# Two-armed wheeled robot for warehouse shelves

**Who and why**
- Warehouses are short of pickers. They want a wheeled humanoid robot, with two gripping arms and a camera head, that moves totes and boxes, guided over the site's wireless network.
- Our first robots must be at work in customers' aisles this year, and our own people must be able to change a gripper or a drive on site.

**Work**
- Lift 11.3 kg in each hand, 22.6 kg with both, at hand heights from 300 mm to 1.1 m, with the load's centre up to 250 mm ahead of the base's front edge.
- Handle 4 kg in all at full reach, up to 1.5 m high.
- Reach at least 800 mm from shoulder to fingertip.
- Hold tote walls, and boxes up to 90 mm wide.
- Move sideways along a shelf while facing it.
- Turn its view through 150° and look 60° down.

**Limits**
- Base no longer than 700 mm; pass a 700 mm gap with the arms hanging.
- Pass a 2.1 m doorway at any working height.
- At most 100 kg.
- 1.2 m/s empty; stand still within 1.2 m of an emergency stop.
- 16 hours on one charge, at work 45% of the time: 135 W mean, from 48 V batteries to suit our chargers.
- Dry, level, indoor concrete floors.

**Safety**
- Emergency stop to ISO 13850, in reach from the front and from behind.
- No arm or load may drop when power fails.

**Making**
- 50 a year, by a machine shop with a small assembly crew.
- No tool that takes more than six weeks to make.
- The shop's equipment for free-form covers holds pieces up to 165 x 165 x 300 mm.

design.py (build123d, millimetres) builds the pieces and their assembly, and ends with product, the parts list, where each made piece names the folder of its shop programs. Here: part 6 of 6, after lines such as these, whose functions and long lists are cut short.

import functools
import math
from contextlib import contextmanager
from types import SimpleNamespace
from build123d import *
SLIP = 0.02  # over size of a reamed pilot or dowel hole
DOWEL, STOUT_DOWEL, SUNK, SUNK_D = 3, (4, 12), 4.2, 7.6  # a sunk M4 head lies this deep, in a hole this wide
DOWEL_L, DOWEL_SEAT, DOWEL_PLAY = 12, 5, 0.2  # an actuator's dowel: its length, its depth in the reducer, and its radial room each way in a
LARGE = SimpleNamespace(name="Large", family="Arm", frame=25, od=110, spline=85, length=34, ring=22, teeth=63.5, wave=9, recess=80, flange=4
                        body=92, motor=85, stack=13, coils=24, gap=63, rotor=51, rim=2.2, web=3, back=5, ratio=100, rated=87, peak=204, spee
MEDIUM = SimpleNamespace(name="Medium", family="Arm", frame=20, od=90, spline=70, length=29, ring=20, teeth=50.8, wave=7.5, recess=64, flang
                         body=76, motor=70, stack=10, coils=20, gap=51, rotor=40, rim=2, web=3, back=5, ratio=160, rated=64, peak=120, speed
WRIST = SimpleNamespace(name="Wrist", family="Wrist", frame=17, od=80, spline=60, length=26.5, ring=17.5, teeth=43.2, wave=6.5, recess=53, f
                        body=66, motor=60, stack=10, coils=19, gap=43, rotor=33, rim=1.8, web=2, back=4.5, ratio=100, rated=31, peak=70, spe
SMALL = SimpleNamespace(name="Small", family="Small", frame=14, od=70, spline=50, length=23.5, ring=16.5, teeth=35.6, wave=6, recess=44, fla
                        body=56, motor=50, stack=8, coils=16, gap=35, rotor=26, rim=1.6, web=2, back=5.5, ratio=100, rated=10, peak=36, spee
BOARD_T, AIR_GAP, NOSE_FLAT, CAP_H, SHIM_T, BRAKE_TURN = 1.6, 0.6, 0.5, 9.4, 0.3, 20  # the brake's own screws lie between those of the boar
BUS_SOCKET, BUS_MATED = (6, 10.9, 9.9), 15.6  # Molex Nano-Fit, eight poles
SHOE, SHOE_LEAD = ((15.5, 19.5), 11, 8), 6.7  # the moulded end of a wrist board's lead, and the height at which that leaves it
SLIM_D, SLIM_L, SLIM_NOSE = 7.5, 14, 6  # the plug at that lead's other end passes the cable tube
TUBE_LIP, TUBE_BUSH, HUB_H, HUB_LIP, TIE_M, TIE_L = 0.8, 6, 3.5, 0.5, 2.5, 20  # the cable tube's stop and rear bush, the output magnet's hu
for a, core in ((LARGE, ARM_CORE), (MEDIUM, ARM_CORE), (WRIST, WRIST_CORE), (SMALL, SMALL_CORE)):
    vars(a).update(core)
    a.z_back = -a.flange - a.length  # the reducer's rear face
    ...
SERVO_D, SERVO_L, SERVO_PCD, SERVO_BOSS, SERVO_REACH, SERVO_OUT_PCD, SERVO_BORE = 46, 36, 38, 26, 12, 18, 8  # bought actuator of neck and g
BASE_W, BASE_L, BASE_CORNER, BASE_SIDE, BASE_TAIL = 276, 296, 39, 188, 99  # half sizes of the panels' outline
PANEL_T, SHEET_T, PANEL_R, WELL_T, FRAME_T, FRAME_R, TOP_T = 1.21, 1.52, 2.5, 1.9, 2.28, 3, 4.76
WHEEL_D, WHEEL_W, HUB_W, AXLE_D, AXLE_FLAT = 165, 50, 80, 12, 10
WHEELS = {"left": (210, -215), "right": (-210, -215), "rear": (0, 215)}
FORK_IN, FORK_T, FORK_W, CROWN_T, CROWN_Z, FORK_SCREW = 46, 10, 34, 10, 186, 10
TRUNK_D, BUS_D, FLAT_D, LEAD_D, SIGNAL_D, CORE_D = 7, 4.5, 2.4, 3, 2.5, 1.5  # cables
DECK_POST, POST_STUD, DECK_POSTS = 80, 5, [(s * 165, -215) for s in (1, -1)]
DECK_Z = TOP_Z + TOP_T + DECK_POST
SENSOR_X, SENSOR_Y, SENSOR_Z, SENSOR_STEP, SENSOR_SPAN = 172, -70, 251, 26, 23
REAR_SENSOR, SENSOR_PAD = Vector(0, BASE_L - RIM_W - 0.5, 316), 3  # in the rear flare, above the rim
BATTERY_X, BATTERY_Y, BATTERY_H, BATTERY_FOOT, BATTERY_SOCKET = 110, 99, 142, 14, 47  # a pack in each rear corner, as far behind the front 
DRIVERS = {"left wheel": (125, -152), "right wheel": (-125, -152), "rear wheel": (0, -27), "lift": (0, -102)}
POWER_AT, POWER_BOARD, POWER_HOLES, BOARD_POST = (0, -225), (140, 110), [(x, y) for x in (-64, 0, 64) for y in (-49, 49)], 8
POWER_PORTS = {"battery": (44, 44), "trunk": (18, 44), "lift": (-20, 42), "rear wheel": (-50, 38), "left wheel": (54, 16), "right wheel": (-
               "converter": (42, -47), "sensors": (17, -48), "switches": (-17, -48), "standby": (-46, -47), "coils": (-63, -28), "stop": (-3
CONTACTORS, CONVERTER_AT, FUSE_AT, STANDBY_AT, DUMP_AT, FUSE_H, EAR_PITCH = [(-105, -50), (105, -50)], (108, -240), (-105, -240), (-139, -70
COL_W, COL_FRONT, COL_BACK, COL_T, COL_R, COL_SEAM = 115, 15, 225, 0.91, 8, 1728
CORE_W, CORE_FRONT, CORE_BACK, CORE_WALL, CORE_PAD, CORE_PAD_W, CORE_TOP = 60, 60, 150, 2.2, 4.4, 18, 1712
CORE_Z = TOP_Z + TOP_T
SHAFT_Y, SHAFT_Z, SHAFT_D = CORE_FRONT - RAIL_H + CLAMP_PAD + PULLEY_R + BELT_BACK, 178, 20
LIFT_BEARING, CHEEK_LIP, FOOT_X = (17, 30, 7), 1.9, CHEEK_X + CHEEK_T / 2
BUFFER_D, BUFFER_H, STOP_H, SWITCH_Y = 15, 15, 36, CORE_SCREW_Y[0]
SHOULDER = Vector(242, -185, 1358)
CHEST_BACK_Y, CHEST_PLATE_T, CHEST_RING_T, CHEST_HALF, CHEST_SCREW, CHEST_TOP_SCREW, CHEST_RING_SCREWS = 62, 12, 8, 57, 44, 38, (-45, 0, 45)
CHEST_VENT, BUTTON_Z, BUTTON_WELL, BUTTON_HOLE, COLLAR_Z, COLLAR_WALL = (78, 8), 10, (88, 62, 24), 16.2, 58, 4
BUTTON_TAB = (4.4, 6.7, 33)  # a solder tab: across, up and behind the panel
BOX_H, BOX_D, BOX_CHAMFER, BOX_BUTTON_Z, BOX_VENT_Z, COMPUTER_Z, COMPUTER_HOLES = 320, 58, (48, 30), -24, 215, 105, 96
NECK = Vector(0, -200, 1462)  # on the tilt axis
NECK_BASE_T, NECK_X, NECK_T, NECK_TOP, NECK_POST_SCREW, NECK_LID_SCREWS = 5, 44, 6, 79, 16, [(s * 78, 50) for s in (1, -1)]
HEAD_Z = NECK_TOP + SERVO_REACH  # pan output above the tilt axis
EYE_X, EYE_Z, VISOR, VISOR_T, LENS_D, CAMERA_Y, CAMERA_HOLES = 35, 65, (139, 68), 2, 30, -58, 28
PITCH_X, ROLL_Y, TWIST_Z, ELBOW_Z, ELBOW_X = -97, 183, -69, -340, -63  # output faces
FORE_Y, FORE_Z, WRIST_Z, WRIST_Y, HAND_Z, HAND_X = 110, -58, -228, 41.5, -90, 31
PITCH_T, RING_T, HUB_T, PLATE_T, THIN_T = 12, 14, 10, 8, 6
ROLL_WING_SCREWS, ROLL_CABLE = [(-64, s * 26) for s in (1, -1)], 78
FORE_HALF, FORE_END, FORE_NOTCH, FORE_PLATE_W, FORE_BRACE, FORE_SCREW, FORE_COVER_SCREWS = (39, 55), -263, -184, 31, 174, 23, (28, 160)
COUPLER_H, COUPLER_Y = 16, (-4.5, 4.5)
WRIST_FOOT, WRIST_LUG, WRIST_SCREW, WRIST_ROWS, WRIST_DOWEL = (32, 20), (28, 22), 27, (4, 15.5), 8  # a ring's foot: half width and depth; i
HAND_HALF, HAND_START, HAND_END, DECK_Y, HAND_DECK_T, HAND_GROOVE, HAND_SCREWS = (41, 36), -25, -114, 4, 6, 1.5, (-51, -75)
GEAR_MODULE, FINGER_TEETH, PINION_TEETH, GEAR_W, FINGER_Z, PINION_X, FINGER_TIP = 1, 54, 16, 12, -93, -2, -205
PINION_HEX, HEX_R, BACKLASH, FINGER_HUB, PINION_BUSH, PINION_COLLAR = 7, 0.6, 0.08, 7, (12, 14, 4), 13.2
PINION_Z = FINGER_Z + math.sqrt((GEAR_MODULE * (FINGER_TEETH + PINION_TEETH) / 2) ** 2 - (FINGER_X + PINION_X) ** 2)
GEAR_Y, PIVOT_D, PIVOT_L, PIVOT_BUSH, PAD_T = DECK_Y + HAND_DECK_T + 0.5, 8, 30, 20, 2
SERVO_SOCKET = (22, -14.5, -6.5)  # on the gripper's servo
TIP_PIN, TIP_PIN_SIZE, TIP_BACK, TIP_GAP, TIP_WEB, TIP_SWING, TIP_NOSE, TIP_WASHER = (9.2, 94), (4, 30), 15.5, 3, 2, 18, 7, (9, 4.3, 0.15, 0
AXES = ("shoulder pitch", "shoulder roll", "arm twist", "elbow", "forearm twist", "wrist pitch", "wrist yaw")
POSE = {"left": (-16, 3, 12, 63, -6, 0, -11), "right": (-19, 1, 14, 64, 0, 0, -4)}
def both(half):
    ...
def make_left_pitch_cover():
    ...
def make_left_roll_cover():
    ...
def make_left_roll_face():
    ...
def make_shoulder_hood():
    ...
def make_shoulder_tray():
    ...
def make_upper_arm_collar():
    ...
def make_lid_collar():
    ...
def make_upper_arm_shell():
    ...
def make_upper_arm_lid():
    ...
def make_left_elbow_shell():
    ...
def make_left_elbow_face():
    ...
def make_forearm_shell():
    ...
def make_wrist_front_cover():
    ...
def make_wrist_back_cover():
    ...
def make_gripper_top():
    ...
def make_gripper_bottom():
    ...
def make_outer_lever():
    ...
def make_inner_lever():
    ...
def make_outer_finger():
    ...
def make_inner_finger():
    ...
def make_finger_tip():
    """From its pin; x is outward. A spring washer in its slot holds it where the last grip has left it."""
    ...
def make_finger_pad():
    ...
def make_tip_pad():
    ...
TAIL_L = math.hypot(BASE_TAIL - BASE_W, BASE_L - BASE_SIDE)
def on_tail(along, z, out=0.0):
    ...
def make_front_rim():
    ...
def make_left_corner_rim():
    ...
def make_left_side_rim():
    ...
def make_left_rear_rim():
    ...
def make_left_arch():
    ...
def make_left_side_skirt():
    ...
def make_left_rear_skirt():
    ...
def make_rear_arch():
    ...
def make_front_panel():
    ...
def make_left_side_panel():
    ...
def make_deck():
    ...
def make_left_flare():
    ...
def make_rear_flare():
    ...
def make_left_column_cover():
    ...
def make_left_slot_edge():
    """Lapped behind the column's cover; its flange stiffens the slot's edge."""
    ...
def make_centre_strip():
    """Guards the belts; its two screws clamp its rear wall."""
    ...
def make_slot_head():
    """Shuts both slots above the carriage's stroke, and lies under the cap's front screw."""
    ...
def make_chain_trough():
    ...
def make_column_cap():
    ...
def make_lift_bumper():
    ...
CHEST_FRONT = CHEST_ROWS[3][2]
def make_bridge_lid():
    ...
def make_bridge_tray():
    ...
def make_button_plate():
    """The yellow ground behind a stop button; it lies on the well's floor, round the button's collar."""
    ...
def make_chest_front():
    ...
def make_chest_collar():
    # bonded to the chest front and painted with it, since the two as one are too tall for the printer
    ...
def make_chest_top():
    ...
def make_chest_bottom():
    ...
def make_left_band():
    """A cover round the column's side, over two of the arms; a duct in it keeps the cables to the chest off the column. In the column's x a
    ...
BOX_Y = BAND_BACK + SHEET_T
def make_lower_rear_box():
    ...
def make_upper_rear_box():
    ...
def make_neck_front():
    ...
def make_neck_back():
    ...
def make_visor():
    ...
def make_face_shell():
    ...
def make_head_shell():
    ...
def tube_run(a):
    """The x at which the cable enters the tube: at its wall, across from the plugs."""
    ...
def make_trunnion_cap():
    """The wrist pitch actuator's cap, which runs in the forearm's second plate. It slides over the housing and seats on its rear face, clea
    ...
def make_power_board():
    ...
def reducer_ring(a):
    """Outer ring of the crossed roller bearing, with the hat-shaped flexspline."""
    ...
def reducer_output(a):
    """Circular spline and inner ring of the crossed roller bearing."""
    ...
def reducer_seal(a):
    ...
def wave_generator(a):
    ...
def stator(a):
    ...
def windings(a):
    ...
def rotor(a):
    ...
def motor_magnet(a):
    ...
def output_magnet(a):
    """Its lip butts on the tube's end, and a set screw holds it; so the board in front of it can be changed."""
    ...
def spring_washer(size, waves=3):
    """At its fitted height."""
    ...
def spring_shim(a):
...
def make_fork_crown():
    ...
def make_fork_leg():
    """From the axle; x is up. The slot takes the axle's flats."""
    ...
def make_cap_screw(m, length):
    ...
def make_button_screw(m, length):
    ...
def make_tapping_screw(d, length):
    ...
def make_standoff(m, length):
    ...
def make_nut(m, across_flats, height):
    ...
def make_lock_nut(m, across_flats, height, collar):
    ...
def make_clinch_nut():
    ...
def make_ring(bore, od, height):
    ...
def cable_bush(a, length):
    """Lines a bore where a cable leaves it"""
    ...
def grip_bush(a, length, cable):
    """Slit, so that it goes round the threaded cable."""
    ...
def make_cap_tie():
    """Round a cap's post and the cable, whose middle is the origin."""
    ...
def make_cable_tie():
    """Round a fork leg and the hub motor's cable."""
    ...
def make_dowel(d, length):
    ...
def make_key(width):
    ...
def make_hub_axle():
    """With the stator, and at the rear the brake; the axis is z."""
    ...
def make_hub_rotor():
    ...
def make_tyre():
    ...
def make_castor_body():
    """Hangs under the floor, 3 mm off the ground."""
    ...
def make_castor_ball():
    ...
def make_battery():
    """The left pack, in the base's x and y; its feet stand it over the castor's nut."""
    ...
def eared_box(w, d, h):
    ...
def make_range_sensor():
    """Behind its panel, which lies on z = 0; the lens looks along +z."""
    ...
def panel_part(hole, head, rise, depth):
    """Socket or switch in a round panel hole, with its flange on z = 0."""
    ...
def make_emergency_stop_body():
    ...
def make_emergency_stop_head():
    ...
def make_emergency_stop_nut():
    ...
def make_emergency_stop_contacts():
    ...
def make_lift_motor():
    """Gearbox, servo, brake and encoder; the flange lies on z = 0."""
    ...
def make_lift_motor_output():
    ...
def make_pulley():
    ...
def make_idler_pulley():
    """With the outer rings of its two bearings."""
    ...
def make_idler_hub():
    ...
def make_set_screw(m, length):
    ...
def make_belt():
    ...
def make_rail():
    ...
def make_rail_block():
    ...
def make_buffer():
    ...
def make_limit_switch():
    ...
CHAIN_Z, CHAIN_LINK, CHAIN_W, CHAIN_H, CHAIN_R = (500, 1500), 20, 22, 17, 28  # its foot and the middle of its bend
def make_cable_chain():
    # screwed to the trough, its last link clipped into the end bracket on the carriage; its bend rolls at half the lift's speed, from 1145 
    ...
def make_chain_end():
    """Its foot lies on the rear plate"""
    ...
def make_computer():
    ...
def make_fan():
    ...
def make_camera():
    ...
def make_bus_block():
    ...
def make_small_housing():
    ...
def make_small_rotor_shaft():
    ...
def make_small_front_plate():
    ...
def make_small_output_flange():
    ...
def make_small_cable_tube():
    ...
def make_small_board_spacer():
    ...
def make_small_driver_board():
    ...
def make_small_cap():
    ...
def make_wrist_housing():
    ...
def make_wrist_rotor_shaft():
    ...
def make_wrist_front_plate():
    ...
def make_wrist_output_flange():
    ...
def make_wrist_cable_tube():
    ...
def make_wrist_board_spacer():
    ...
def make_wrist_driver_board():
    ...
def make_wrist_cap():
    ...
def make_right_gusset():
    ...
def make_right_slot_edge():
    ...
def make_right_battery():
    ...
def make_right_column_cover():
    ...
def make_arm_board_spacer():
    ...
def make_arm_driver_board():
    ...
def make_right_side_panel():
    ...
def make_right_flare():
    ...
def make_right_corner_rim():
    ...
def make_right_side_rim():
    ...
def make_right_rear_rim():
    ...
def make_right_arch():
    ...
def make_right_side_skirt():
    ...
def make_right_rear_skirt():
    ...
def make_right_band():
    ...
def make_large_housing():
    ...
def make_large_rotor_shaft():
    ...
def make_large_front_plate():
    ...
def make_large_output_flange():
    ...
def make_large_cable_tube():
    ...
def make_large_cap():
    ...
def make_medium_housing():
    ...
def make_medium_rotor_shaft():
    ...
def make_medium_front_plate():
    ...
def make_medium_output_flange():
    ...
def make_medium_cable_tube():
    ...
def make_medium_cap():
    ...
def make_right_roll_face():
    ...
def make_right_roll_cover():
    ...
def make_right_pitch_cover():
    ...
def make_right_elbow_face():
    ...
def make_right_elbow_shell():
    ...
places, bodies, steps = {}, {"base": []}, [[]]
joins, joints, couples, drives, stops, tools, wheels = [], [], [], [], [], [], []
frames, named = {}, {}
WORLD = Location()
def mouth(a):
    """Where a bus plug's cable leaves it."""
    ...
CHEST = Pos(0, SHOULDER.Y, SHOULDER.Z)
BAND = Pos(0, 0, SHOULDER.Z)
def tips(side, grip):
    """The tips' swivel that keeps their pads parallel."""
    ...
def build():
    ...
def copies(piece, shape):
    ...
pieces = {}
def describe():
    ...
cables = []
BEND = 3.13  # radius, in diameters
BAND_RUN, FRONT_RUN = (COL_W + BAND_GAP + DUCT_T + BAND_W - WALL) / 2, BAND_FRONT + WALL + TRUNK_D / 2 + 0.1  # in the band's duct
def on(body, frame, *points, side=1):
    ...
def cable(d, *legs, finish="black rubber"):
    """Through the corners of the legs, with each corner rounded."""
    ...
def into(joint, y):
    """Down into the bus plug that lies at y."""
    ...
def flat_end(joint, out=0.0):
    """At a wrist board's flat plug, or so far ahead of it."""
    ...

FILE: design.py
def onward(joint, beyond, y=0.0):
    """From a board's second plug, or its moulded lead, through the hollow shaft to so far past the output face."""
    a, fixed, body, out, out_body = frames[joint]
    start = on(body, fixed, (SHOE[0][0], 0, a.z_board - SHOE_LEAD)) if a is WRIST else into(joint, y)[::-1]
    back = a.z_board - SHOE_LEAD if a is WRIST else mouth(a)[1] - BEND * BUS_D - 0.2
    return start + on(body, fixed, (tube_run(a), 0, back), (tube_run(a), 0, a.z_rear + 4)) + on(out_body, out, (0, 0, -18), (0, 0, -8), (0, 0, beyond))


def wire_arm(side):
    f, links, s = frames[side]
    pitch, roll, twist, elbow, fore, wrist, yaw = (f"{side} {axis}" for axis in AXES)
    leg = lambda k, *points: on(links[k], f[k], *points, side=s)
    y, bend = LARGE.sockets[1] * s, BEND * BUS_D + 0.2
    large, medium = (bend - mouth(a)[1] for a in (LARGE, MEDIUM))  # from the output face to the bend over the plugs
    cable(BUS_D, on("carriage", CHEST, (8, CHEST_BACK_Y - 18, -34), (8, LARGE.socket_x, -34), side=s), into(pitch, -y))
    cable(BUS_D, onward(pitch, -PITCH_X - ROLL_CABLE, y), leg(1, (-ROLL_CABLE, ROLL_Y, 0), (-ROLL_CABLE, 248, 0), (-53, 266, 0), (-53, ROLL_Y + large, 0)), into(roll, -y))
    cable(BUS_D, onward(roll, 70, y), leg(2, (12, 90, TWIST_Z + medium), (12, 54, TWIST_Z + medium)), into(twist, y))
    cable(BUS_D, onward(twist, 60, -y), leg(3, (0, 0, ELBOW_Z + 130), (ELBOW_X + medium, 0, ELBOW_Z + 75)), into(elbow, y))
    cable(BUS_D, onward(elbow, 25, -y), leg(4, (ELBOW_X - 25, 60, 6)), flat_end(fore, 57.6), flat_end(fore))
    outside, plugs = THIN_T + 4.2, COUPLER_H + SLIM_L - SLIM_NOSE - FORE_BRACE  # of the forearm's plate; the tops of the coupler's plugs
    for lead, x in zip((onward(fore, 70), onward(wrist, outside) + on(links[5], f[5], (0, WRIST_Y + outside, plugs + 32))), COUPLER_Y):
        cable(FLAT_D, lead, on(links[5], f[5], (x, COUPLER_X, plugs + 32), (x, COUPLER_X, plugs)), finish="grey rubber")
    past, turn = -WRIST_FOOT[0] - 4.5, flat_end(wrist, BEND * FLAT_D + 0.2)
    _, front, low = (f[6].inverse() * Pos(turn[0][1])).position
    cable(FLAT_D, flat_end(wrist), turn, on(links[6], f[6], (past, front, low), (past, 0, low)), flat_end(yaw, 6), flat_end(yaw), finish="grey rubber")
    (x, v, z), rise = SERVO_SOCKET, THIN_T + 1
    socket = (PINION_X + x + SLIM_L - SLIM_NOSE, DECK_Y + z, PINION_Z - v)
    cable(FLAT_D, onward(yaw, rise), on(links[7], f[7], (HAND_X + rise, socket[1], -16), (HAND_X + rise, *socket[1:]), socket), finish="grey rubber")


def wire_base():
    base = lambda *points, side=1: on("base", WORLD, *points, side=side)
    board, driver, high = CORE_Z + BOARD_POST + BOARD_T, CORE_Z + LARGE.standoff - LARGE.brake + BOARD_T, DECK_Z - 12

    def port(name, z=high - 22, shift=0):
        x, y = (POWER_AT[0] + POWER_PORTS[name][0] + shift, POWER_AT[1] + POWER_PORTS[name][1])
        return base((x, y, board), (x, y, z))

    def plug(name, v, z=high - 22):
        x, y = DRIVERS[name][0] + mouth(LARGE)[0], DRIVERS[name][1] + v
        return base((x, y, z), (x, y, driver + BUS_MATED))

    def phases(name, z):
        x, y = DRIVERS[name][0] + LARGE.lead[0] + 1, DRIVERS[name][1]
        return base((x, y, driver), (x, y, z))

    def signals(name, z):
        x, y = DRIVERS[name][0], DRIVERS[name][1] + 31
        return base((x, y, driver), (x, y, z))

    front, low, (cx, cy), (fx, fy), fuse = BATTERY_Y - 8, WELL_Z[0] + BATTERY_SOCKET, CONTACTORS[1], FUSE_AT, CORE_Z + FUSE_H

    def pack(x, rise, side):
        """From a pack's socket along the floor's bay and up through the top plate."""
        return base((BATTERY_X + x, front, low - 8), (BATTERY_X + x, -40, low - 8), (rise, -154, low - 8), side=side)

    for x, y, colour in ((20, 60, "red rubber"), (35, 45, "black rubber")):  # the two packs in parallel
        cable(TRUNK_D, base(*[(s * (BATTERY_X + x), v, low + 8) for s, v in ((1, front), (1, y), (-1, y), (-1, front))]), finish=colour)
    cable(TRUNK_D, pack(20, 40, -1), base((-40, -154, high - 12), (fx, fy + 14, high - 12), (fx, fy + 14, fuse)), finish="red rubber")
    cable(TRUNK_D, pack(20, 0, 1), base((0, -154, high - 12)), port("battery", high - 12, -3.6)[::-1])
    inlet = lambda depth, z, side: base(*[tuple(on_tail(TAIL_L / 2, SENSOR_Z + z, -out)) for out in (depth + 32, depth)], side=side)
    cable(TRUNK_D, base((fx, fy - 12, fuse), (fx, fy - 12, high - 3), (-146, -200, high - 3), (-165, -100, high - 4), (-170, 60, high - 4), (-150, 110, SENSOR_Z + 4.5)), inlet(36, 4.5, -1), finish="red rubber")
    cable(TRUNK_D, inlet(36, -4.5, -1)[::-1], base((-150, 110, SENSOR_Z - 4.5), (-185, 30, 250), (-185, cy, 256), (-cx - 22, cy, 256)), finish="red rubber")
    cable(TRUNK_D, base((22 - cx, cy - 14, 250), (cx - 22, cy - 14, 250)), finish="red rubber")
    cable(TRUNK_D, base((cx, cy - 24, 257), (cx, -108, 257), (70, -150, 257)), port("battery", 257, 3.6)[::-1], finish="red rubber")
    for s in (1, -1):  # each pack's charge lead
        cable(5, pack(65, 48 * s, s), base((48 - 4 * (s < 0), -148, high + 4), (165, -100, high + 4), (170, 60, high + 4), (150, 110, SENSOR_Z + 4 * s)), inlet(30, 4 * s, 1), finish="red rubber")
    sx, sy = STANDBY_AT
    cable(SIGNAL_D, base((-cx - 22, cy - 8, 250), (sx, cy - 8, 250), (sx, cy - 8, CORE_Z + 16)), finish="red rubber")
    cable(SIGNAL_D, base((sx, sy - 12, CORE_Z + 16), (sx, sy - 12, 252), (-80, -120, 252), (-80, -272, 252)), port("standby", 252)[::-1], finish="red rubber")
    for s, z in ((-1, 258), (1, 244)):  # each contactor's coil and mirror contact
        cable(LEAD_D, port("coils", z, 2 * s), base((-69 + 2 * s, -225, z), (-69 + 2 * s, cy + 2 + 4 * s, z), (s * (cx - 22), cy + 2 + 4 * s, z)))
    cable(BUS_D, port("converter", high - 20), base((*CONVERTER_AT, high - 20), (*CONVERTER_AT, CORE_Z + 28)))
    cable(BUS_D, port("dump", 256), base((90, -200, 256), (150, -192, 256), (*DUMP_AT, 256), (*DUMP_AT, CORE_Z + 16)))
    for name in DRIVERS:
        cable(BUS_D, port(name), plug(name, LARGE.sockets[0]))
    for d, z, v, colour in ((TRUNK_D, 274, 0, "orange rubber"), (BUS_D, 264, 12, "green rubber")):  # phases; encoder and brake
        cable(d, phases("lift", z) if d == TRUNK_D else signals("lift", z), base((55, -12 + v, z), (235, SHAFT_Y + v, z), (235, SHAFT_Y + v, SHAFT_Z + 30)), finish=colour)
    for name, (x, y) in WHEELS.items():
        fork, wheel = f"{name} fork", f"{name} wheel"
        around = lambda z, u=0: base((50 + u, -4, z), (112 - u, 8, z), (112 - u, 195, z)) if name == "rear" else []
        cable(BUS_D, plug(wheel, LARGE.sockets[1], 272)[::-1], around(282, 0)[:1], around(272)[1:], into(f"{name} steering", 0))
        for d, start, v, z, colour in ((BUS_D, phases, -1.7, high - 4, "orange rubber"), (LEAD_D, signals, 2.3, high + 2, "green rubber")):
            down, turn = FORK_IN - d / 2 - 0.15, WHEEL_D + 5.5  # along the fork's leg
            hub = on(fork, Pos(x, y, 0), (0, v, CROWN_Z + 12), (0, v, turn), (down, v, turn), (down, v, WHEEL_D / 2 + 10))
            cable(d, start(wheel, z), around(z, 2 * v), base((x, y + v, z), (x, y + v, CROWN_Z - SMALL.z_rear)), hub, finish=colour)
    for s in (1, -1):
        cable(SIGNAL_D, port("sensors", 256, 3 * s), base((SENSOR_X - 40, -262, 256), (SENSOR_X - 13, -262, SENSOR_Z), (SENSOR_X - 13, PANEL_T + 9 - BASE_L, SENSOR_Z), side=s))
        cable(SIGNAL_D, port("sensors", high + 8, s), base((215, SENSOR_Y + 13, high + 8), (235, SENSOR_Y + 13, SENSOR_Z), (BASE_W - PANEL_T - 9, SENSOR_Y + 13, SENSOR_Z), side=s))
    _, y, z = REAR_SENSOR + (0, -SENSOR_PAD - 9, SENSOR_STEP / 2)
    cable(SIGNAL_D, port("sensors", high + 5), base((125, -150, high + 5), (125, 40, high + 5), (125, 238, high + 5), (40, 238, z), (0, 238, z), (0, y, z)))
    for z, x in zip(SWITCH_Z, (-85, -92)):
        cable(SIGNAL_D, port("switches", high + 2, x + 88), base((x, -10, high + 2), (x, 110, high + 2), (x, 110, z), (-CORE_W - 4, 110, z), (-CORE_W - 4, SWITCH_Y + 8, z)))
    chain = CORE_BACK + COL_T + CHAIN_H / 2
    for s in (1, -1):  # power on the left, bus and stop circuit on the right
        rise = base((-60 if s < 0 else 60, -60, high - 5), (s * 98, 30, high - 5), (s * 98, 192, high - 5), (s * 10, 192, high - 5), (s * 10, chain, 350), (s * 10, chain, CHAIN_Z[0]))
        bend = on("carriage", WORLD, (s * 10, chain, CHAIN_Z[1] + CHAIN_R), (s * 10, chain + 2 * CHAIN_R, CHAIN_Z[1] + CHAIN_R))
        cable(TRUNK_D, port("trunk" if s > 0 else "stop", high - 5), rise, bend, on("carriage", BAND, (10, chain + 2 * CHAIN_R, 14), (10, BOX_Y + 29, 14), (BAND_RUN, BOX_Y + 29, 14), side=s), along_band(s, 14), to_block(s, 14))


def along_band(s, z):
    return on("carriage", BAND, (BAND_RUN, FRONT_RUN, z), (84, FRONT_RUN, z), (64, -30, z), side=s)


def to_block(s, z):
    return on("carriage", CHEST, (64, CHEST_BACK_Y + 30, z), (60, CHEST_BACK_Y - 10, -20 + z / 2), (15, CHEST_BACK_Y - 10, -20 + z / 2), side=s)


def wire():
    wire_base()
    for side in POSE:
        wire_arm(side)
    for joint in (name for name in frames if name not in POSE):
        a, fixed, body, *_ = frames[joint]
        cable(LEAD_D, on(body, fixed, (*a.lead, a.z_coils - a.coils), (*a.lead, a.z_board + BOARD_T)), finish="orange rubber")
        if a.brake:
            cable(CORE_D, on(body, fixed, (0, a.brake_lead, a.z_rear - a.brake), (0, a.brake_lead, a.z_board + BOARD_T)), finish="blue rubber")
    chest, band = (lambda *points, frame=frame: on("carriage", frame, *points) for frame in (CHEST, BAND))
    block, neck, head = CHEST_BACK_Y - 18, NECK - SHOULDER, Pos(NECK.X, NECK.Y, NECK.Z + HEAD_Z)
    computer, back = COMPUTER_Z - 54, BOX_Y + 12
    u, v, deep = BUTTON_TAB
    front, rear_tab = CHEST_FRONT + BUTTON_WELL[2] + deep, BOX_Y + BOX_D - BUTTON_WELL[2] - deep + 2
    for k, (x, up) in enumerate((x, up) for x in both(u) for up in both(v)):  # a lead to both tabs of both contacts of each stop button
        z, clear = -20 + 2 * k, BOX_BUTTON_Z + up * (2 - x / 20)
        cable(CORE_D, chest((x, front, BUTTON_Z + up), (x, -20, BUTTON_Z + up), (2 * k - 3, 20, -34), (2 * k - 3, block, -34)), finish="yellow rubber")
        cable(CORE_D, band((x, rear_tab, BOX_BUTTON_Z + up), (x, rear_tab, clear), (24, rear_tab, clear), (60, back, z), (BAND_RUN, back, z)), along_band(1, z), to_block(1, z), finish="yellow rubber")
    for fan, colour in ((22, "red rubber"), (18, "black rubber")):
        cable(CORE_D, band((fan, back, COMPUTER_Z + 54), (fan, back, BOX_VENT_Z - 46), (fan, BOX_Y + BOX_D - 20, BOX_VENT_Z - 46), (fan, BOX_Y + BOX_D - 20, BOX_VENT_Z - 30)), finish=colour)
    cable(BUS_D, band((-30, back, computer), (-30, back, -4), (-BAND_RUN, back, -4)), along_band(-1, -4), to_block(-1, -4))
    rear = NECK_LINK_X - SERVO_L
    cable(LEAD_D, chest((-6, block, -16), (-6, 10, -16), (-22, neck.Y, 52), (-58, neck.Y, 66), (-58, neck.Y, neck.Z)), on("neck", Pos(*NECK), (-25, 0, -2), (rear, 0, -12)))
    cable(LEAD_D, on("neck", Pos(*NECK), (rear, 0, 12), (-14, 0, 12), (-14, 0, NECK_TOP - SERVO_L)))
    for s in (1, -1):
        loop = on("carriage", CHEST, (64, CHEST_BACK_Y + 30, 4), (56, 50, 20), (4, 36, 28), (4, 36, 100), (4, 112, 165), side=s)
        cable(LEAD_D, on("carriage", BAND, (44, back, computer), (44, back, 4), (BAND_RUN, back, 4), side=s), along_band(s, 4), loop,
              on("head", head, (4, 120, 52), (4, 40, 52), (EYE_X, -20, EYE_Z - 2), (EYE_X, CAMERA_Y, EYE_Z - 2), side=s))


if __name__ == "__main__":
    build()
    describe()
    wire()
    assembly = Compound(children=[
        *copies("Floor", make_floor()),  # Floor
        *copies("Clinch nut", make_clinch_nut()),  # Clinch nut
        *copies("Front well", make_front_well()),  # Front well
        *copies("Rear well", make_rear_well()),  # Rear well
        *copies("Top plate", make_top_plate()),  # Top plate
        *copies("Castor body", make_castor_body()),  # Castor body
        *copies("Castor ball", make_castor_ball()),  # Castor ball
        *copies("Nut M8", make_nut(8, 13, 6.8)),  # Nut M8
        *copies("Lift shaft", make_lift_shaft()),  # Lift shaft
        *copies("Key", make_key(KEY)),  # Key
        *copies("Pulley", make_pulley()),  # Pulley
        *copies("Set screw", make_set_screw(5, 8)),  # Set screw
        *copies("Bearing 6903 outer ring", bearing_ring(LIFT_BEARING, True)),  # Bearing 6903 outer ring
        *copies("Bearing 6903 inner ring", bearing_ring(LIFT_BEARING, False)),  # Bearing 6903 inner ring
        *copies("Bearing cheek", make_bearing_cheek()),  # Bearing cheek
        *copies("Drive cheek", make_drive_cheek()),  # Drive cheek
        *copies("End key", make_key(END_KEY)),  # End key
        *copies("Lift motor", make_lift_motor()),  # Lift motor
        *copies("Lift motor output", make_lift_motor_output()),  # Lift motor output
        *copies("Cap screw M5x20", make_cap_screw(5, 20)),  # Cap screw M5x20
        *copies("Cap screw M6x16", make_cap_screw(6, 16)),  # Cap screw M6x16
        *copies("Battery", make_battery()),  # Battery
        *copies("Cap screw M5x10", make_cap_screw(5, 10)),  # Cap screw M5x10
        *copies("Right battery", make_right_battery()),  # Right battery

        *copies("Small housing", make_small_housing()),  # Small housing
        *copies("Bearing 6802 outer ring", bearing_ring(SMALL.bearing, True)),  # Bearing 6802 outer ring
        *copies("Bearing 6802 inner ring", bearing_ring(SMALL.bearing, False)),  # Bearing 6802 inner ring
        *copies("Small stator", stator(SMALL)),  # Small stator
        *copies("Small windings", windings(SMALL)),  # Small windings
        *copies("Small rotor shaft", make_small_rotor_shaft()),  # Small rotor shaft
        *copies("Small tube bush", make_ring(SMALL.tube, SMALL.tube + 2, TUBE_BUSH)),  # Small tube bush
        *copies("Small rotor", rotor(SMALL)),  # Small rotor
        *copies("Small wave spring", spring_washer(SMALL.spring)),  # Small wave spring
        *copies("Small spring shim", spring_shim(SMALL)),  # Small spring shim
        *copies("Small front plate", make_small_front_plate()),  # Small front plate
        *copies("Small O-ring", o_ring(SMALL)),  # Small O-ring
        *copies("Small wave generator", wave_generator(SMALL)),  # Small wave generator
        *copies("Small reducer ring", reducer_ring(SMALL)),  # Small reducer ring
        *copies("Small reducer seal", reducer_seal(SMALL)),  # Small reducer seal
        *copies("Small reducer output", reducer_output(SMALL)),  # Small reducer output
        *copies("Cap screw M2.5x20", make_cap_screw(2.5, 20)),  # Cap screw M2.5x20
        *copies("Dowel", make_dowel(DOWEL, DOWEL_L)),  # Dowel
        *copies("Small output flange", make_small_output_flange()),  # Small output flange
        *copies("Small cable tube", make_small_cable_tube()),  # Small cable tube
        *copies("Small cable bush", cable_bush(SMALL, SMALL.pilot_h)),  # Small cable bush
        *copies("Small motor magnet", motor_magnet(SMALL)),  # Small motor magnet
        *copies("Small board spacer", make_small_board_spacer()),  # Small board spacer
        *copies("Small driver board", make_small_driver_board()),  # Small driver board
        *copies("Bus socket", make_bus_socket()),  # Bus socket
        *copies("Small output magnet", output_magnet(SMALL)),  # Small output magnet
        *copies("Hub set screw", make_set_screw(2, 3)),  # Hub set screw
        *copies("Small cap", make_small_cap()),  # Small cap
        *copies("Cap screw M2.5x16", make_cap_screw(2.5, 16)),  # Cap screw M2.5x16
        *copies("Cap screw M3x25", make_cap_screw(3, 25)),  # Cap screw M3x25
        *copies("Bus plug", make_bus_plug()),  # Bus plug
        *copies("Fork crown", make_fork_crown()),  # Fork crown
        *copies("Fork leg", make_fork_leg()),  # Fork leg
        *copies("Cap screw M5x16", make_cap_screw(5, 16)),  # Cap screw M5x16
        *copies("Cap screw M3x20", make_cap_screw(3, 20)),  # Cap screw M3x20
        *copies("Hub motor axle", make_hub_axle()),  # Hub motor axle
        *copies("Hub motor rotor", make_hub_rotor()),  # Hub motor rotor
        *copies("Tyre", make_tyre()),  # Tyre
        *copies("Nut M12", make_nut(12, 18, 10.8)),  # Nut M12
        *copies("Cable tie", make_cable_tie()),  # Cable tie
        *copies("Braked motor axle", make_hub_axle()),  # Braked motor axle
        *copies("Braked motor rotor", make_hub_rotor()),  # Braked motor rotor
        *copies("Rear tyre", make_tyre()),  # Rear tyre
        *copies("Column core", make_column_core()),  # Column core
        *copies("Left gusset", make_left_gusset()),  # Left gusset
        *copies("Nut bar", make_nut_bar()),  # Nut bar
        *copies("Cap screw M6x20", make_cap_screw(6, 20)),  # Cap screw M6x20
        *copies("Right gusset", make_right_gusset()),  # Right gusset
        *copies("Cap screw M6x30", make_cap_screw(6, 30)),  # Cap screw M6x30
        *copies("Washer M6", make_ring(6.4, 12, 1.6)),  # Washer M6
        *copies("Lock nut M6", make_lock_nut(6, 10, 5.2, 1.8)),  # Lock nut M6
        *copies("Wide column frame", make_wide_column_frame()),  # Wide column frame
        *copies("Narrow column frame", make_narrow_column_frame()),  # Narrow column frame
        *copies("Cap screw M4x10", make_cap_screw(4, 10)),  # Cap screw M4x10
        *copies("Rail", make_rail()),  # Rail
        *copies("Rail block", make_rail_block()),  # Rail block
        *copies("Cap screw M4x16", make_cap_screw(4, 16)),  # Cap screw M4x16
        *copies("Stop block", make_stop_block()),  # Stop block
        *copies("Buffer", make_buffer()),  # Buffer
        *copies("Limit switch", make_limit_switch()),  # Limit switch
        *copies("Cap screw M3x12", make_cap_screw(3, 12)),  # Cap screw M3x12
        *copies("Idler cheek", make_idler_cheek()),  # Idler cheek
        *copies("Right idler cheek", make_right_idler_cheek()),  # Right idler cheek
        *copies("Idler beam", make_idler_beam()),  # Idler beam
        *copies("Cap screw M4x55", make_cap_screw(4, 55)),  # Cap screw M4x55
        *copies("Nut M4", make_nut(4, 7, 3.2)),  # Nut M4
        *copies("Idler shaft", make_idler_shaft()),  # Idler shaft
        *copies("Idler hub", make_idler_hub()),  # Idler hub
        *copies("Idler pulley", make_idler_pulley()),  # Idler pulley
        *copies("Cap screw M4x25", make_cap_screw(4, 25)),  # Cap screw M4x25
        *copies("Carriage plate", make_carriage_plate()),  # Carriage plate
        *copies("Carriage blade", make_carriage_blade()),  # Carriage blade
        *copies("Belt pad", make_belt_pad()),  # Belt pad
        *copies("Belt clamp", make_belt_clamp()),  # Belt clamp
        *copies("Cap screw M4x8", make_cap_screw(4, 8)),  # Cap screw M4x8
        *copies("Slot glide", make_slot_glide()),  # Slot glide
        *copies("Belt", make_belt()),  # Belt
        *copies("Chain trough", make_chain_trough()),  # Chain trough
        *copies("Button screw M4x6", make_button_screw(4, 6)),  # Button screw M4x6
        *copies("Cable chain", make_cable_chain()),  # Cable chain
        *copies("Button screw M4x8", make_button_screw(4, 8)),  # Button screw M4x8
        *copies("Column rib", make_column_rib()),  # Column rib
        *copies("Left slot edge", make_left_slot_edge()),  # Left slot edge
        *copies("Left column cover", make_left_column_cover()),  # Left column cover
        *copies("Tapping screw 2.9x6.5", make_tapping_screw(2.9, 6.5)),  # Tapping screw 2.9x6.5
        *copies("Tapping screw 2.9x9.5", make_tapping_screw(2.9, 9.5)),  # Tapping screw 2.9x9.5
        *copies("Lift bumper", make_lift_bumper()),  # Lift bumper
        *copies("Right slot edge", make_right_slot_edge()),  # Right slot edge
        *copies("Right column cover", make_right_column_cover()),  # Right column cover
        *copies("Centre strip", make_centre_strip()),  # Centre strip
        *copies("Slot head", make_slot_head()),  # Slot head
        *copies("Column cap", make_column_cap()),  # Column cap
        *copies("Tapping screw 2.9x13", make_tapping_screw(2.9, 13)),  # Tapping screw 2.9x13
        *copies("Board post", make_standoff(3, BOARD_POST)),  # Board post
        *copies("Power board", make_power_board()),  # Power board
        *copies("Cap screw M3x6", make_cap_screw(3, 6)),  # Cap screw M3x6
        *copies("Arm board spacer", make_arm_board_spacer()),  # Arm board spacer
        *copies("Arm driver board", make_arm_driver_board()),  # Arm driver board
        *copies("Contactor", eared_box(44, 48, 56)),  # Contactor
        *copies("Converter", eared_box(64, 50, 28)),  # Converter
        *copies("Main fuse", eared_box(30, 48, FUSE_H)),  # Main fuse
        *copies("Standby fuse", eared_box(18, 40, 16)),  # Standby fuse
        *copies("Dump resistor", eared_box(30, 48, 16)),  # Dump resistor
        *copies("Deck post", make_standoff(4, DECK_POST)),  # Deck post
        *copies("Deck", make_deck()),  # Deck
        *copies("Front panel", make_front_panel()),  # Front panel
        *copies("Range sensor", make_range_sensor()),  # Range sensor
        *copies("Front rim", make_front_rim()),  # Front rim
        *copies("Button screw M3x10", make_button_screw(3, 10)),  # Button screw M3x10
        *copies("Left side panel", make_left_side_panel()),  # Left side panel
        *copies("Charge socket", panel_part(22, 30, 4, 30)),  # Charge socket
        *copies("Panel nut", make_nut(22, 27, 4)),  # Panel nut
        *copies("Right side panel", make_right_side_panel()),  # Right side panel
        *copies("Isolator", panel_part(22, 32, 10, 36)),  # Isolator
        *copies("Rear flare", make_rear_flare()),  # Rear flare
        *copies("Left flare", make_left_flare()),  # Left flare
        *copies("Right flare", make_right_flare()),  # Right flare
        *copies("Cap screw M3x8", make_cap_screw(3, 8)),  # Cap screw M3x8
        *copies("Left corner rim", make_left_corner_rim()),  # Left corner rim
        *copies("Left side rim", make_left_side_rim()),  # Left side rim
        *copies("Left rear rim", make_left_rear_rim()),  # Left rear rim
        *copies("Left arch", make_left_arch()),  # Left arch
        *copies("Left side skirt", make_left_side_skirt()),  # Left side skirt
        *copies("Left rear skirt", make_left_rear_skirt()),  # Left rear skirt
        *copies("Right corner rim", make_right_corner_rim()),  # Right corner rim
        *copies("Right side rim", make_right_side_rim()),  # Right side rim
        *copies("Right rear rim", make_right_rear_rim()),  # Right rear rim
        *copies("Right arch", make_right_arch()),  # Right arch
        *copies("Right side skirt", make_right_side_skirt()),  # Right side skirt
        *copies("Right rear skirt", make_right_rear_skirt()),  # Right rear skirt
        *copies("Rear arch", make_rear_arch()),  # Rear arch
        *copies("Band arm", make_band_arm()),  # Band arm
        *copies("Left band", make_left_band()),  # Left band
        *copies("Button screw M3x8", make_button_screw(3, 8)),  # Button screw M3x8
        *copies("Right band", make_right_band()),  # Right band
        *copies("Rear plate", make_rear_plate()),  # Rear plate
        *copies("Chain end", make_chain_end()),  # Chain end
        *copies("Computer", make_computer()),  # Computer
        *copies("Cap screw M3x5", make_cap_screw(3, 5)),  # Cap screw M3x5
        *copies("Lower rear box", make_lower_rear_box()),  # Lower rear box
        *copies("Upper rear box", make_upper_rear_box()),  # Upper rear box
        *copies("Fan", make_fan()),  # Fan
        *copies("Tapping screw 2.9x22", make_tapping_screw(2.9, 22)),  # Tapping screw 2.9x22
        *copies("Button plate", make_button_plate()),  # Button plate
        *copies("Stop button", make_emergency_stop_body()),  # Stop button
        *copies("Stop button head", make_emergency_stop_head()),  # Stop button head
        *copies("Stop button nut", make_emergency_stop_nut()),  # Stop button nut
        *copies("Stop button contacts", make_emergency_stop_contacts()),  # Stop button contacts
        *copies("Chest plate", make_chest_plate()),  # Chest plate
        *copies("Chest ring", make_chest_ring()),  # Chest ring
        *copies("Cap screw M4x12", make_cap_screw(4, 12)),  # Cap screw M4x12
        *copies("Large housing", make_large_housing()),  # Large housing
        *copies("Bearing 6804 outer ring", bearing_ring(LARGE.bearing, True)),  # Bearing 6804 outer ring
        *copies("Bearing 6804 inner ring", bearing_ring(LARGE.bearing, False)),  # Bearing 6804 inner ring
        *copies("Large stator", stator(LARGE)),  # Large stator
        *copies("Large windings", windings(LARGE)),  # Large windings
        *copies("Large rotor shaft", make_large_rotor_shaft()),  # Large rotor shaft
        *copies("Arm tube bush", make_ring(LARGE.tube, LARGE.tube + 2, TUBE_BUSH)),  # Arm tube bush
        *copies("Large rotor", rotor(LARGE)),  # Large rotor
        *copies("Arm wave spring", spring_washer(LARGE.spring)),  # Arm wave spring
        *copies("Arm spring shim", spring_shim(LARGE)),  # Arm spring shim
        *copies("Large front plate", make_large_front_plate()),  # Large front plate
        *copies("Large O-ring", o_ring(LARGE)),  # Large O-ring
        *copies("Large wave generator", wave_generator(LARGE)),  # Large wave generator
        *copies("Large reducer ring", reducer_ring(LARGE)),  # Large reducer ring
        *copies("Large reducer seal", reducer_seal(LARGE)),  # Large reducer seal
        *copies("Large reducer output", reducer_output(LARGE)),  # Large reducer output
        *copies("Large output flange", make_large_output_flange()),  # Large output flange
        *copies("Large cable tube", make_large_cable_tube()),  # Large cable tube
        *copies("Arm cable bush", grip_bush(LARGE, HUB_T, BUS_D)),  # Arm cable bush
        *copies("Brake body", brake_body(LARGE)),  # Brake body
        *copies("Brake disc", brake_disc(LARGE)),  # Brake disc
        *copies("Arm motor magnet", motor_magnet(LARGE)),  # Arm motor magnet
        *copies("Arm output magnet", output_magnet(LARGE)),  # Arm output magnet
        *copies("Large cap", make_large_cap()),  # Large cap
        *copies("Cap screw M3x30", make_cap_screw(3, 30)),  # Cap screw M3x30
        *copies("Cap screw M4x35", make_cap_screw(4, 35)),  # Cap screw M4x35
        *copies("Cap tie", make_cap_tie()),  # Cap tie
        *copies("Pitch plate", make_pitch_plate()),  # Pitch plate
        *copies("Roll ring", make_roll_ring()),  # Roll ring
        *copies("Cap screw M6x25", make_cap_screw(6, 25)),  # Cap screw M6x25
        *copies("Pitch lid", make_pitch_lid()),  # Pitch lid
        *copies("Cap screw M4x20", make_cap_screw(4, 20)),  # Cap screw M4x20
        *copies("Left roll face", make_left_roll_face()),  # Left roll face
        *copies("Left roll cover", make_left_roll_cover()),  # Left roll cover
        *copies("Left pitch cover", make_left_pitch_cover()),  # Left pitch cover
        *copies("Roll hub", make_roll_hub()),  # Roll hub
        *copies("Shoulder beam", make_shoulder_beam()),  # Shoulder beam
        *copies("Shoulder web", make_shoulder_web()),  # Shoulder web
        *copies("Medium housing", make_medium_housing()),  # Medium housing
        *copies("Medium stator", stator(MEDIUM)),  # Medium stator
        *copies("Medium windings", windings(MEDIUM)),  # Medium windings
        *copies("Medium rotor shaft", make_medium_rotor_shaft()),  # Medium rotor shaft
        *copies("Medium rotor", rotor(MEDIUM)),  # Medium rotor
        *copies("Medium front plate", make_medium_front_plate()),  # Medium front plate
        *copies("Medium O-ring", o_ring(MEDIUM)),  # Medium O-ring
        *copies("Medium wave generator", wave_generator(MEDIUM)),  # Medium wave generator
        *copies("Medium reducer ring", reducer_ring(MEDIUM)),  # Medium reducer ring
        *copies("Medium reducer seal", reducer_seal(MEDIUM)),  # Medium reducer seal
        *copies("Medium reducer output", reducer_output(MEDIUM)),  # Medium reducer output
        *copies("Medium output flange", make_medium_output_flange()),  # Medium output flange
        *copies("Medium cable tube", make_medium_cable_tube()),  # Medium cable tube
        *copies("Medium cap", make_medium_cap()),  # Medium cap
        *copies("Shoulder tray", make_shoulder_tray()),  # Shoulder tray
        *copies("Shoulder hood", make_shoulder_hood()),  # Shoulder hood
        *copies("Twist hub", make_twist_hub()),  # Twist hub
        *copies("Upper arm plate", make_upper_arm_plate()),  # Upper arm plate
        *copies("Upper arm web", make_upper_arm_web()),  # Upper arm web
        *copies("Upper arm lid", make_upper_arm_lid()),  # Upper arm lid
        *copies("Lid collar", make_lid_collar()),  # Lid collar
        *copies("Upper arm shell", make_upper_arm_shell()),  # Upper arm shell
        *copies("Upper arm collar", make_upper_arm_collar()),  # Upper arm collar
        *copies("Elbow plate", make_elbow_plate()),  # Elbow plate
        *copies("Elbow ring", make_elbow_ring()),  # Elbow ring
        *copies("Wrist housing", make_wrist_housing()),  # Wrist housing
        *copies("Bearing 6803 outer ring", bearing_ring(WRIST.bearing, True)),  # Bearing 6803 outer ring
        *copies("Bearing 6803 inner ring", bearing_ring(WRIST.bearing, False)),  # Bearing 6803 inner ring
        *copies("Wrist stator", stator(WRIST)),  # Wrist stator
        *copies("Wrist windings", windings(WRIST)),  # Wrist windings
        *copies("Wrist rotor shaft", make_wrist_rotor_shaft()),  # Wrist rotor shaft
        *copies("Wrist rotor", rotor(WRIST)),  # Wrist rotor
        *copies("Wrist wave spring", spring_washer(WRIST.spring)),  # Wrist wave spring
        *copies("Wrist spring shim", spring_shim(WRIST)),  # Wrist spring shim
        *copies("Wrist front plate", make_wrist_front_plate()),  # Wrist front plate
        *copies("Wrist O-ring", o_ring(WRIST)),  # Wrist O-ring
        *copies("Wrist wave generator", wave_generator(WRIST)),  # Wrist wave generator
        *copies("Wrist reducer ring", reducer_ring(WRIST)),  # Wrist reducer ring
        *copies("Wrist reducer seal", reducer_seal(WRIST)),  # Wrist reducer seal
        *copies("Wrist reducer output", reducer_output(WRIST)),  # Wrist reducer output
        *copies("Wrist output flange", make_wrist_output_flange()),  # Wrist output flange
        *copies("Wrist cable tube", make_wrist_cable_tube()),  # Wrist cable tube
        *copies("Wrist cable bush", grip_bush(WRIST, WRIST.pilot_h - TUBE_LIP, FLAT_D)),  # Wrist cable bush
        *copies("Wrist brake body", brake_body(WRIST)),  # Wrist brake body
        *copies("Wrist brake disc", brake_disc(WRIST)),  # Wrist brake disc
        *copies("Cap screw M2.5x8", make_cap_screw(2.5, 8)),  # Cap screw M2.5x8
        *copies("Wrist motor magnet", motor_magnet(WRIST)),  # Wrist motor magnet
        *copies("Wrist board spacer", make_wrist_board_spacer()),  # Wrist board spacer
        *copies("Wrist driver board", make_wrist_driver_board()),  # Wrist driver board
        *copies("Flat socket", make_flat_socket()),  # Flat socket
        *copies("Lead shoe", make_lead_shoe()),  # Lead shoe
        *copies("Wrist cap", make_wrist_cap()),  # Wrist cap
        *copies("Flat plug", make_flat_plug()),  # Flat plug
        *copies("Left elbow face", make_left_elbow_face()),  # Left elbow face
        *copies("Left elbow shell", make_left_elbow_shell()),  # Left elbow shell
        *copies("Forearm rung", make_forearm_rung()),  # Forearm rung
        *copies("Plate cable bush", cable_bush(LARGE, THIN_T)),  # Plate cable bush
        *copies("Forearm plate", make_forearm_plate()),  # Forearm plate
        *copies("Coupler", make_coupler()),  # Coupler
        *copies("Slim plug", make_slim_plug()),  # Slim plug
        *copies("Wrist web", make_wrist_web()),  # Wrist web
        *copies("Wrist ring", make_wrist_ring()),  # Wrist ring
        *copies("Short dowel", make_dowel(DOWEL, 8)),  # Short dowel
        *copies("Trunnion cap", make_trunnion_cap()),  # Trunnion cap
        *copies("Cap screw M2.5x6", make_cap_screw(2.5, 6)),  # Cap screw M2.5x6
        *copies("Wrist front cover", make_wrist_front_cover()),  # Wrist front cover
        *copies("Wrist back cover", make_wrist_back_cover()),  # Wrist back cover
        *copies("Cap screw M3x16", make_cap_screw(3, 16)),  # Cap screw M3x16
        *copies("Trunnion bush", make_ring(12, WRIST.pilot + SLIP, THIN_T)),  # Trunnion bush
        *copies("Forearm shell", make_forearm_shell()),  # Forearm shell
        *copies("Forearm lid", make_forearm_shell()),  # Forearm lid
        *copies("Gripper deck", make_gripper_deck()),  # Gripper deck
        *copies("Gripper servo", servo_case(socket=True)),  # Gripper servo
        *copies("Gripper servo output", make_gripper_servo_output()),  # Gripper servo output
        *copies("Finger pinion", make_finger_pinion()),  # Finger pinion
        *copies("Pivot pin", make_dowel(PIVOT_D, PIVOT_L)),  # Pivot pin
        *copies("Odd finger gear", make_odd_finger_gear()),  # Odd finger gear
        *copies("Finger bush", make_ring(PIVOT_D + 2 * SLIP, PIVOT_D + 2 + SLIP, PIVOT_BUSH)),  # Finger bush
        *copies("Stout dowel", make_dowel(*STOUT_DOWEL)),  # Stout dowel
        *copies("Inner lever", make_inner_lever()),  # Inner lever
        *copies("Inner finger", make_inner_finger()),  # Inner finger
        *copies("Finger pad", make_finger_pad()),  # Finger pad
        *copies("Tip washer", spring_washer(TIP_WASHER, 2)),  # Tip washer
        *copies("Finger tip", make_finger_tip()),  # Finger tip
        *copies("Tip pin", make_dowel(*TIP_PIN_SIZE)),  # Tip pin
        *copies("Tip pad", make_tip_pad()),  # Tip pad
        *copies("Finger gear", make_finger_gear()),  # Finger gear
        *copies("Outer lever", make_outer_lever()),  # Outer lever
        *copies("Outer finger", make_outer_finger()),  # Outer finger
        *copies("Gripper yoke", make_gripper_yoke()),  # Gripper yoke
        *copies("Pinion bush", make_ring(PINION_BUSH[0], PINION_BUSH[1] + SLIP, PINION_BUSH[2])),  # Pinion bush
        *copies("Gripper plate", make_gripper_plate()),  # Gripper plate
        *copies("Cap screw M3x10", make_cap_screw(3, 10)),  # Cap screw M3x10
        *copies("Gripper top", make_gripper_top()),  # Gripper top
        *copies("Gripper bottom", make_gripper_bottom()),  # Gripper bottom
        *copies("Button screw M3x6", make_button_screw(3, 6)),  # Button screw M3x6
        *copies("Right roll face", make_right_roll_face()),  # Right roll face
        *copies("Right roll cover", make_right_roll_cover()),  # Right roll cover
        *copies("Right pitch cover", make_right_pitch_cover()),  # Right pitch cover
        *copies("Right elbow face", make_right_elbow_face()),  # Right elbow face
        *copies("Right elbow shell", make_right_elbow_shell()),  # Right elbow shell
        *copies("Bus block", make_bus_block()),  # Bus block
        *copies("Neck link", make_neck_link()),  # Neck link
        *copies("Neck servo", servo_case()),  # Neck servo
        *copies("Neck servo output", make_neck_servo_output()),  # Neck servo output
        *copies("Neck top", make_neck_top()),  # Neck top
        *copies("Neck front", make_neck_front()),  # Neck front
        *copies("Neck back", make_neck_back()),  # Neck back
        *copies("Neck post", make_neck_post()),  # Neck post
        *copies("Neck base", make_neck_base()),  # Neck base
        *copies("Head plate", make_head_plate()),  # Head plate
        *copies("Camera bracket", make_camera_bracket()),  # Camera bracket
        *copies("Camera", make_camera()),  # Camera
        *copies("Bridge lid", make_bridge_lid()),  # Bridge lid
        *copies("Bridge tray", make_bridge_tray()),  # Bridge tray
        *copies("Chest top", make_chest_top()),  # Chest top
        *copies("Chest bottom", make_chest_bottom()),  # Chest bottom
        *copies("Chest front", make_chest_front()),  # Chest front
        *copies("Chest collar", make_chest_collar()),  # Chest collar
        *copies("Head shell", make_head_shell()),  # Head shell
        *copies("Face shell", make_face_shell()),  # Face shell
        *copies("Visor", make_visor()),  # Visor
    ])

    def arms(*angles, grip=0):
        swivels = {name: angle for side in POSE for name, angle in tips(side, max(grip, 0)).items()}
        return {f"{side} {axis}": angle - drawn for side in POSE for axis, angle, drawn in zip((*AXES, "grip"), (*angles, grip), (*POSE[side], 0))} | swivels

    product = {
        "name": "Reflex wheeled humanoid warehouse robot",
        "yearly": 50,
        "pieces": pieces,
        "bodies": bodies,
        "joins": joins,
        "joints": joints,
        "stops": stops,
        "couples": couples,
        "drives": drives,
        # Load chart, which the controller keeps from the joints' angles and the drives' torques: the robot's own weight holds at least 1.5 times the load's moment about the front wheels.
        #   With the elbows down, that is 11.3 kg in each hand up to 440 mm ahead of the shoulders. In any pose it is 13 kg in all at 450 mm, 10 kg at 550 mm, 8 kg at 650 mm and 5 kg at full reach.
        #   The full load on a level forearm asks 73 N m of the elbow, whose motor gives 84 for good. With the empty way back the reducer's mean torque is 58, of the 64 that it is rated for.
        #   With the centre of mass d behind the front wheels and h high, it would tip at g d / h: 0.95 m/s2 with the full load at 350 mm, 0.35 with 5 kg at full reach. The driving ramps keep under two thirds of that.
        #   Only the rear wheel has a brake, and its grip fades as the weight goes forward. So an emergency stop or a power loss slows it at 1.1 m/s2 at most, and never over mu g d / (430 mm + mu h):
        #   0.6 and 0.25 m/s2 in those two poses, and under the tipping limit on any floor. There the speed is held to 1 and 0.6 m/s, so that it stands within 0.9 m as it does from 1.4 m/s.
        "tools": tools,
        "rolls": {"along": [0, -1, 0], "wheels": wheels},
        # Supply rails
        #   48 V packs: two batteries of 25 Ah in parallel, 60 A; single cores of 10 mm2, through the 60 A fuse, the isolator and two contactors in series to the power board, and a black return.
        #     The charge socket has its own cable to each pack's protection board and its fuse.
        #   48 V drives: the power board's fused outlets; trunk 30 A (4 mm2), lift 15 A, each wheel 10 A. Each driver makes its own 3.3 V from it.
        #     The board fills this rail through a resistor before the contactors close, and above 57 V switches the dump resistor onto it, through a 10 A fuse.
        #     If that switch sticks, the board sees it and drops the contactors; so does the resistor's thermal switch by itself, since it lies in the feed of both stop loops.
        #   48 V safe: from the drives' rail through a 3.15 A fuse and two force-guided relays in series. It alone feeds every brake coil and every driver's 12 V for its gates.
        #   48 V standby: taken at the first contactor's stud through the 7.5 A fuse beside it, 1 mm2; the converter, the power board's controller and, fused at 2 A, the stop circuit.
        #   24 V: converter, 6 A; computer, fan, sensors and limit switches.
        # Loads, their drivers and their cables; a bus cable has thin-walled ETFE cores: 48 V and return on two of AWG 20 each, the wrist's 48 V on AWG 22, the safe rail and a CAN pair on AWG 26
        #   3 hub motors, 12 A peak, with encoders, the rear one with a brake: a driver each on the top plate, on a bus cable from its outlet; orange phases (3 x 1 mm2) and a green encoder and brake lead through the steering actuator's tube.
        #   3 steering motors, 6 A peak: the driver in the actuator; bus cable on from the wheel's driver.
        #   Lift motor, 21 A peak, with brake and encoder: the lift's driver on the top plate, on a bus cable from its outlet; orange phases (3 x 2.5 mm2) and a green encoder and brake lead.
        #   8 shoulder, twist and elbow motors, 12 A peak, and 6 forearm and wrist motors, 9 A peak, all with brakes: the driver in each actuator, which also reads both magnet rings; orange phase leads and a blue brake lead.
        #     Two trunk cables run up the chain, where a comb clamps them, and through the bands' ducts to the bus block; from its 10 A fuse a bus cable goes from socket to socket through each arm's hollow shafts.
        #     It is threaded with bare contacts, which then latch into the plug. From the forearm on, behind a 4 A fuse, five-core leads (48 V and return on AWG 22, the rest on AWG 28) go on; their slim plugs pass the tubes.
        #     The motors' currents stay between driver and motor; the controller holds the draw of each arm's four larger drives under 400 W, and that of its wrist and gripper under 180 W.
        #     The return on the arm and wrist driver boards is 5 mm wide in copper 0.07 mm thick, for the 14 A that an arm's two fuses let through.
        #   2 gripper servos with drivers and brakes of their own: at the end of the last wrist driver's lead.
        #   2 neck servos with drivers of their own: 3 mm cable from the bus block's 3 A fuse, with the safe rail for their gates. Computer: 24 V and CAN from the bus block. Fan: two 1.5 mm leads from the computer.
        #   2 cameras: 3 mm USB leads from the computer. 5 range sensors and 2 limit switches: 2.5 mm leads to the power board's inputs.
        #   2 stop buttons, two contacts each, in two loops: yellow leads to the bus block and down the trunk. Each loop feeds the coils of one contactor and one relay; the board checks both loops and all four before it starts.
        #     Pressing a button opens the contactors and the safe rail: without any software the gates go dead and all brakes close, whatever the sinking lift feeds back.
        # Power: waiting, with the brakes closed, 67 W (computer 40, drivers 10, sensors and cameras 5, coils 5, fan 2, converter's loss 5). At work 210 W: the motors add 120, and the brakes, held open at half voltage, 24.
        #   The packs' usable 2.16 kWh last 16 hours at 135 W, a shift in which it works nearly half of the time, or 10 hours of unbroken work.
        "cables": cables,
        "order": steps[0],
        "show": [
            {"move": {"roll": 450, "neck tilt": 20, "neck pan": 30, **arms(10, 16, 0, 85, 40, 20, 0, grip=-45)}, "seconds": 1.3},
            {"move": {"lift": -400, "neck tilt": 50, "neck pan": 0, **arms(10, 8, 4, 45, 0, -15, -10, grip=-45)}, "seconds": 1.6},
            {"move": arms(10, 3, 8, 45, 0, 0, 0, grip=53), "seconds": 0.6},
            {"move": {"lift": 120, "neck tilt": 5, **arms(-15, 3, 8, 80, 0, 10, -12, grip=53)}, "seconds": 1.7},
            {"move": {"neck pan": -60, **{f"{name} steering": 90 for name in WHEELS}}, "seconds": 0.8},
        ],
        "spec": {"grams": 80000, "volts": 48, "watts": 135, "run_hours": 16},
    }
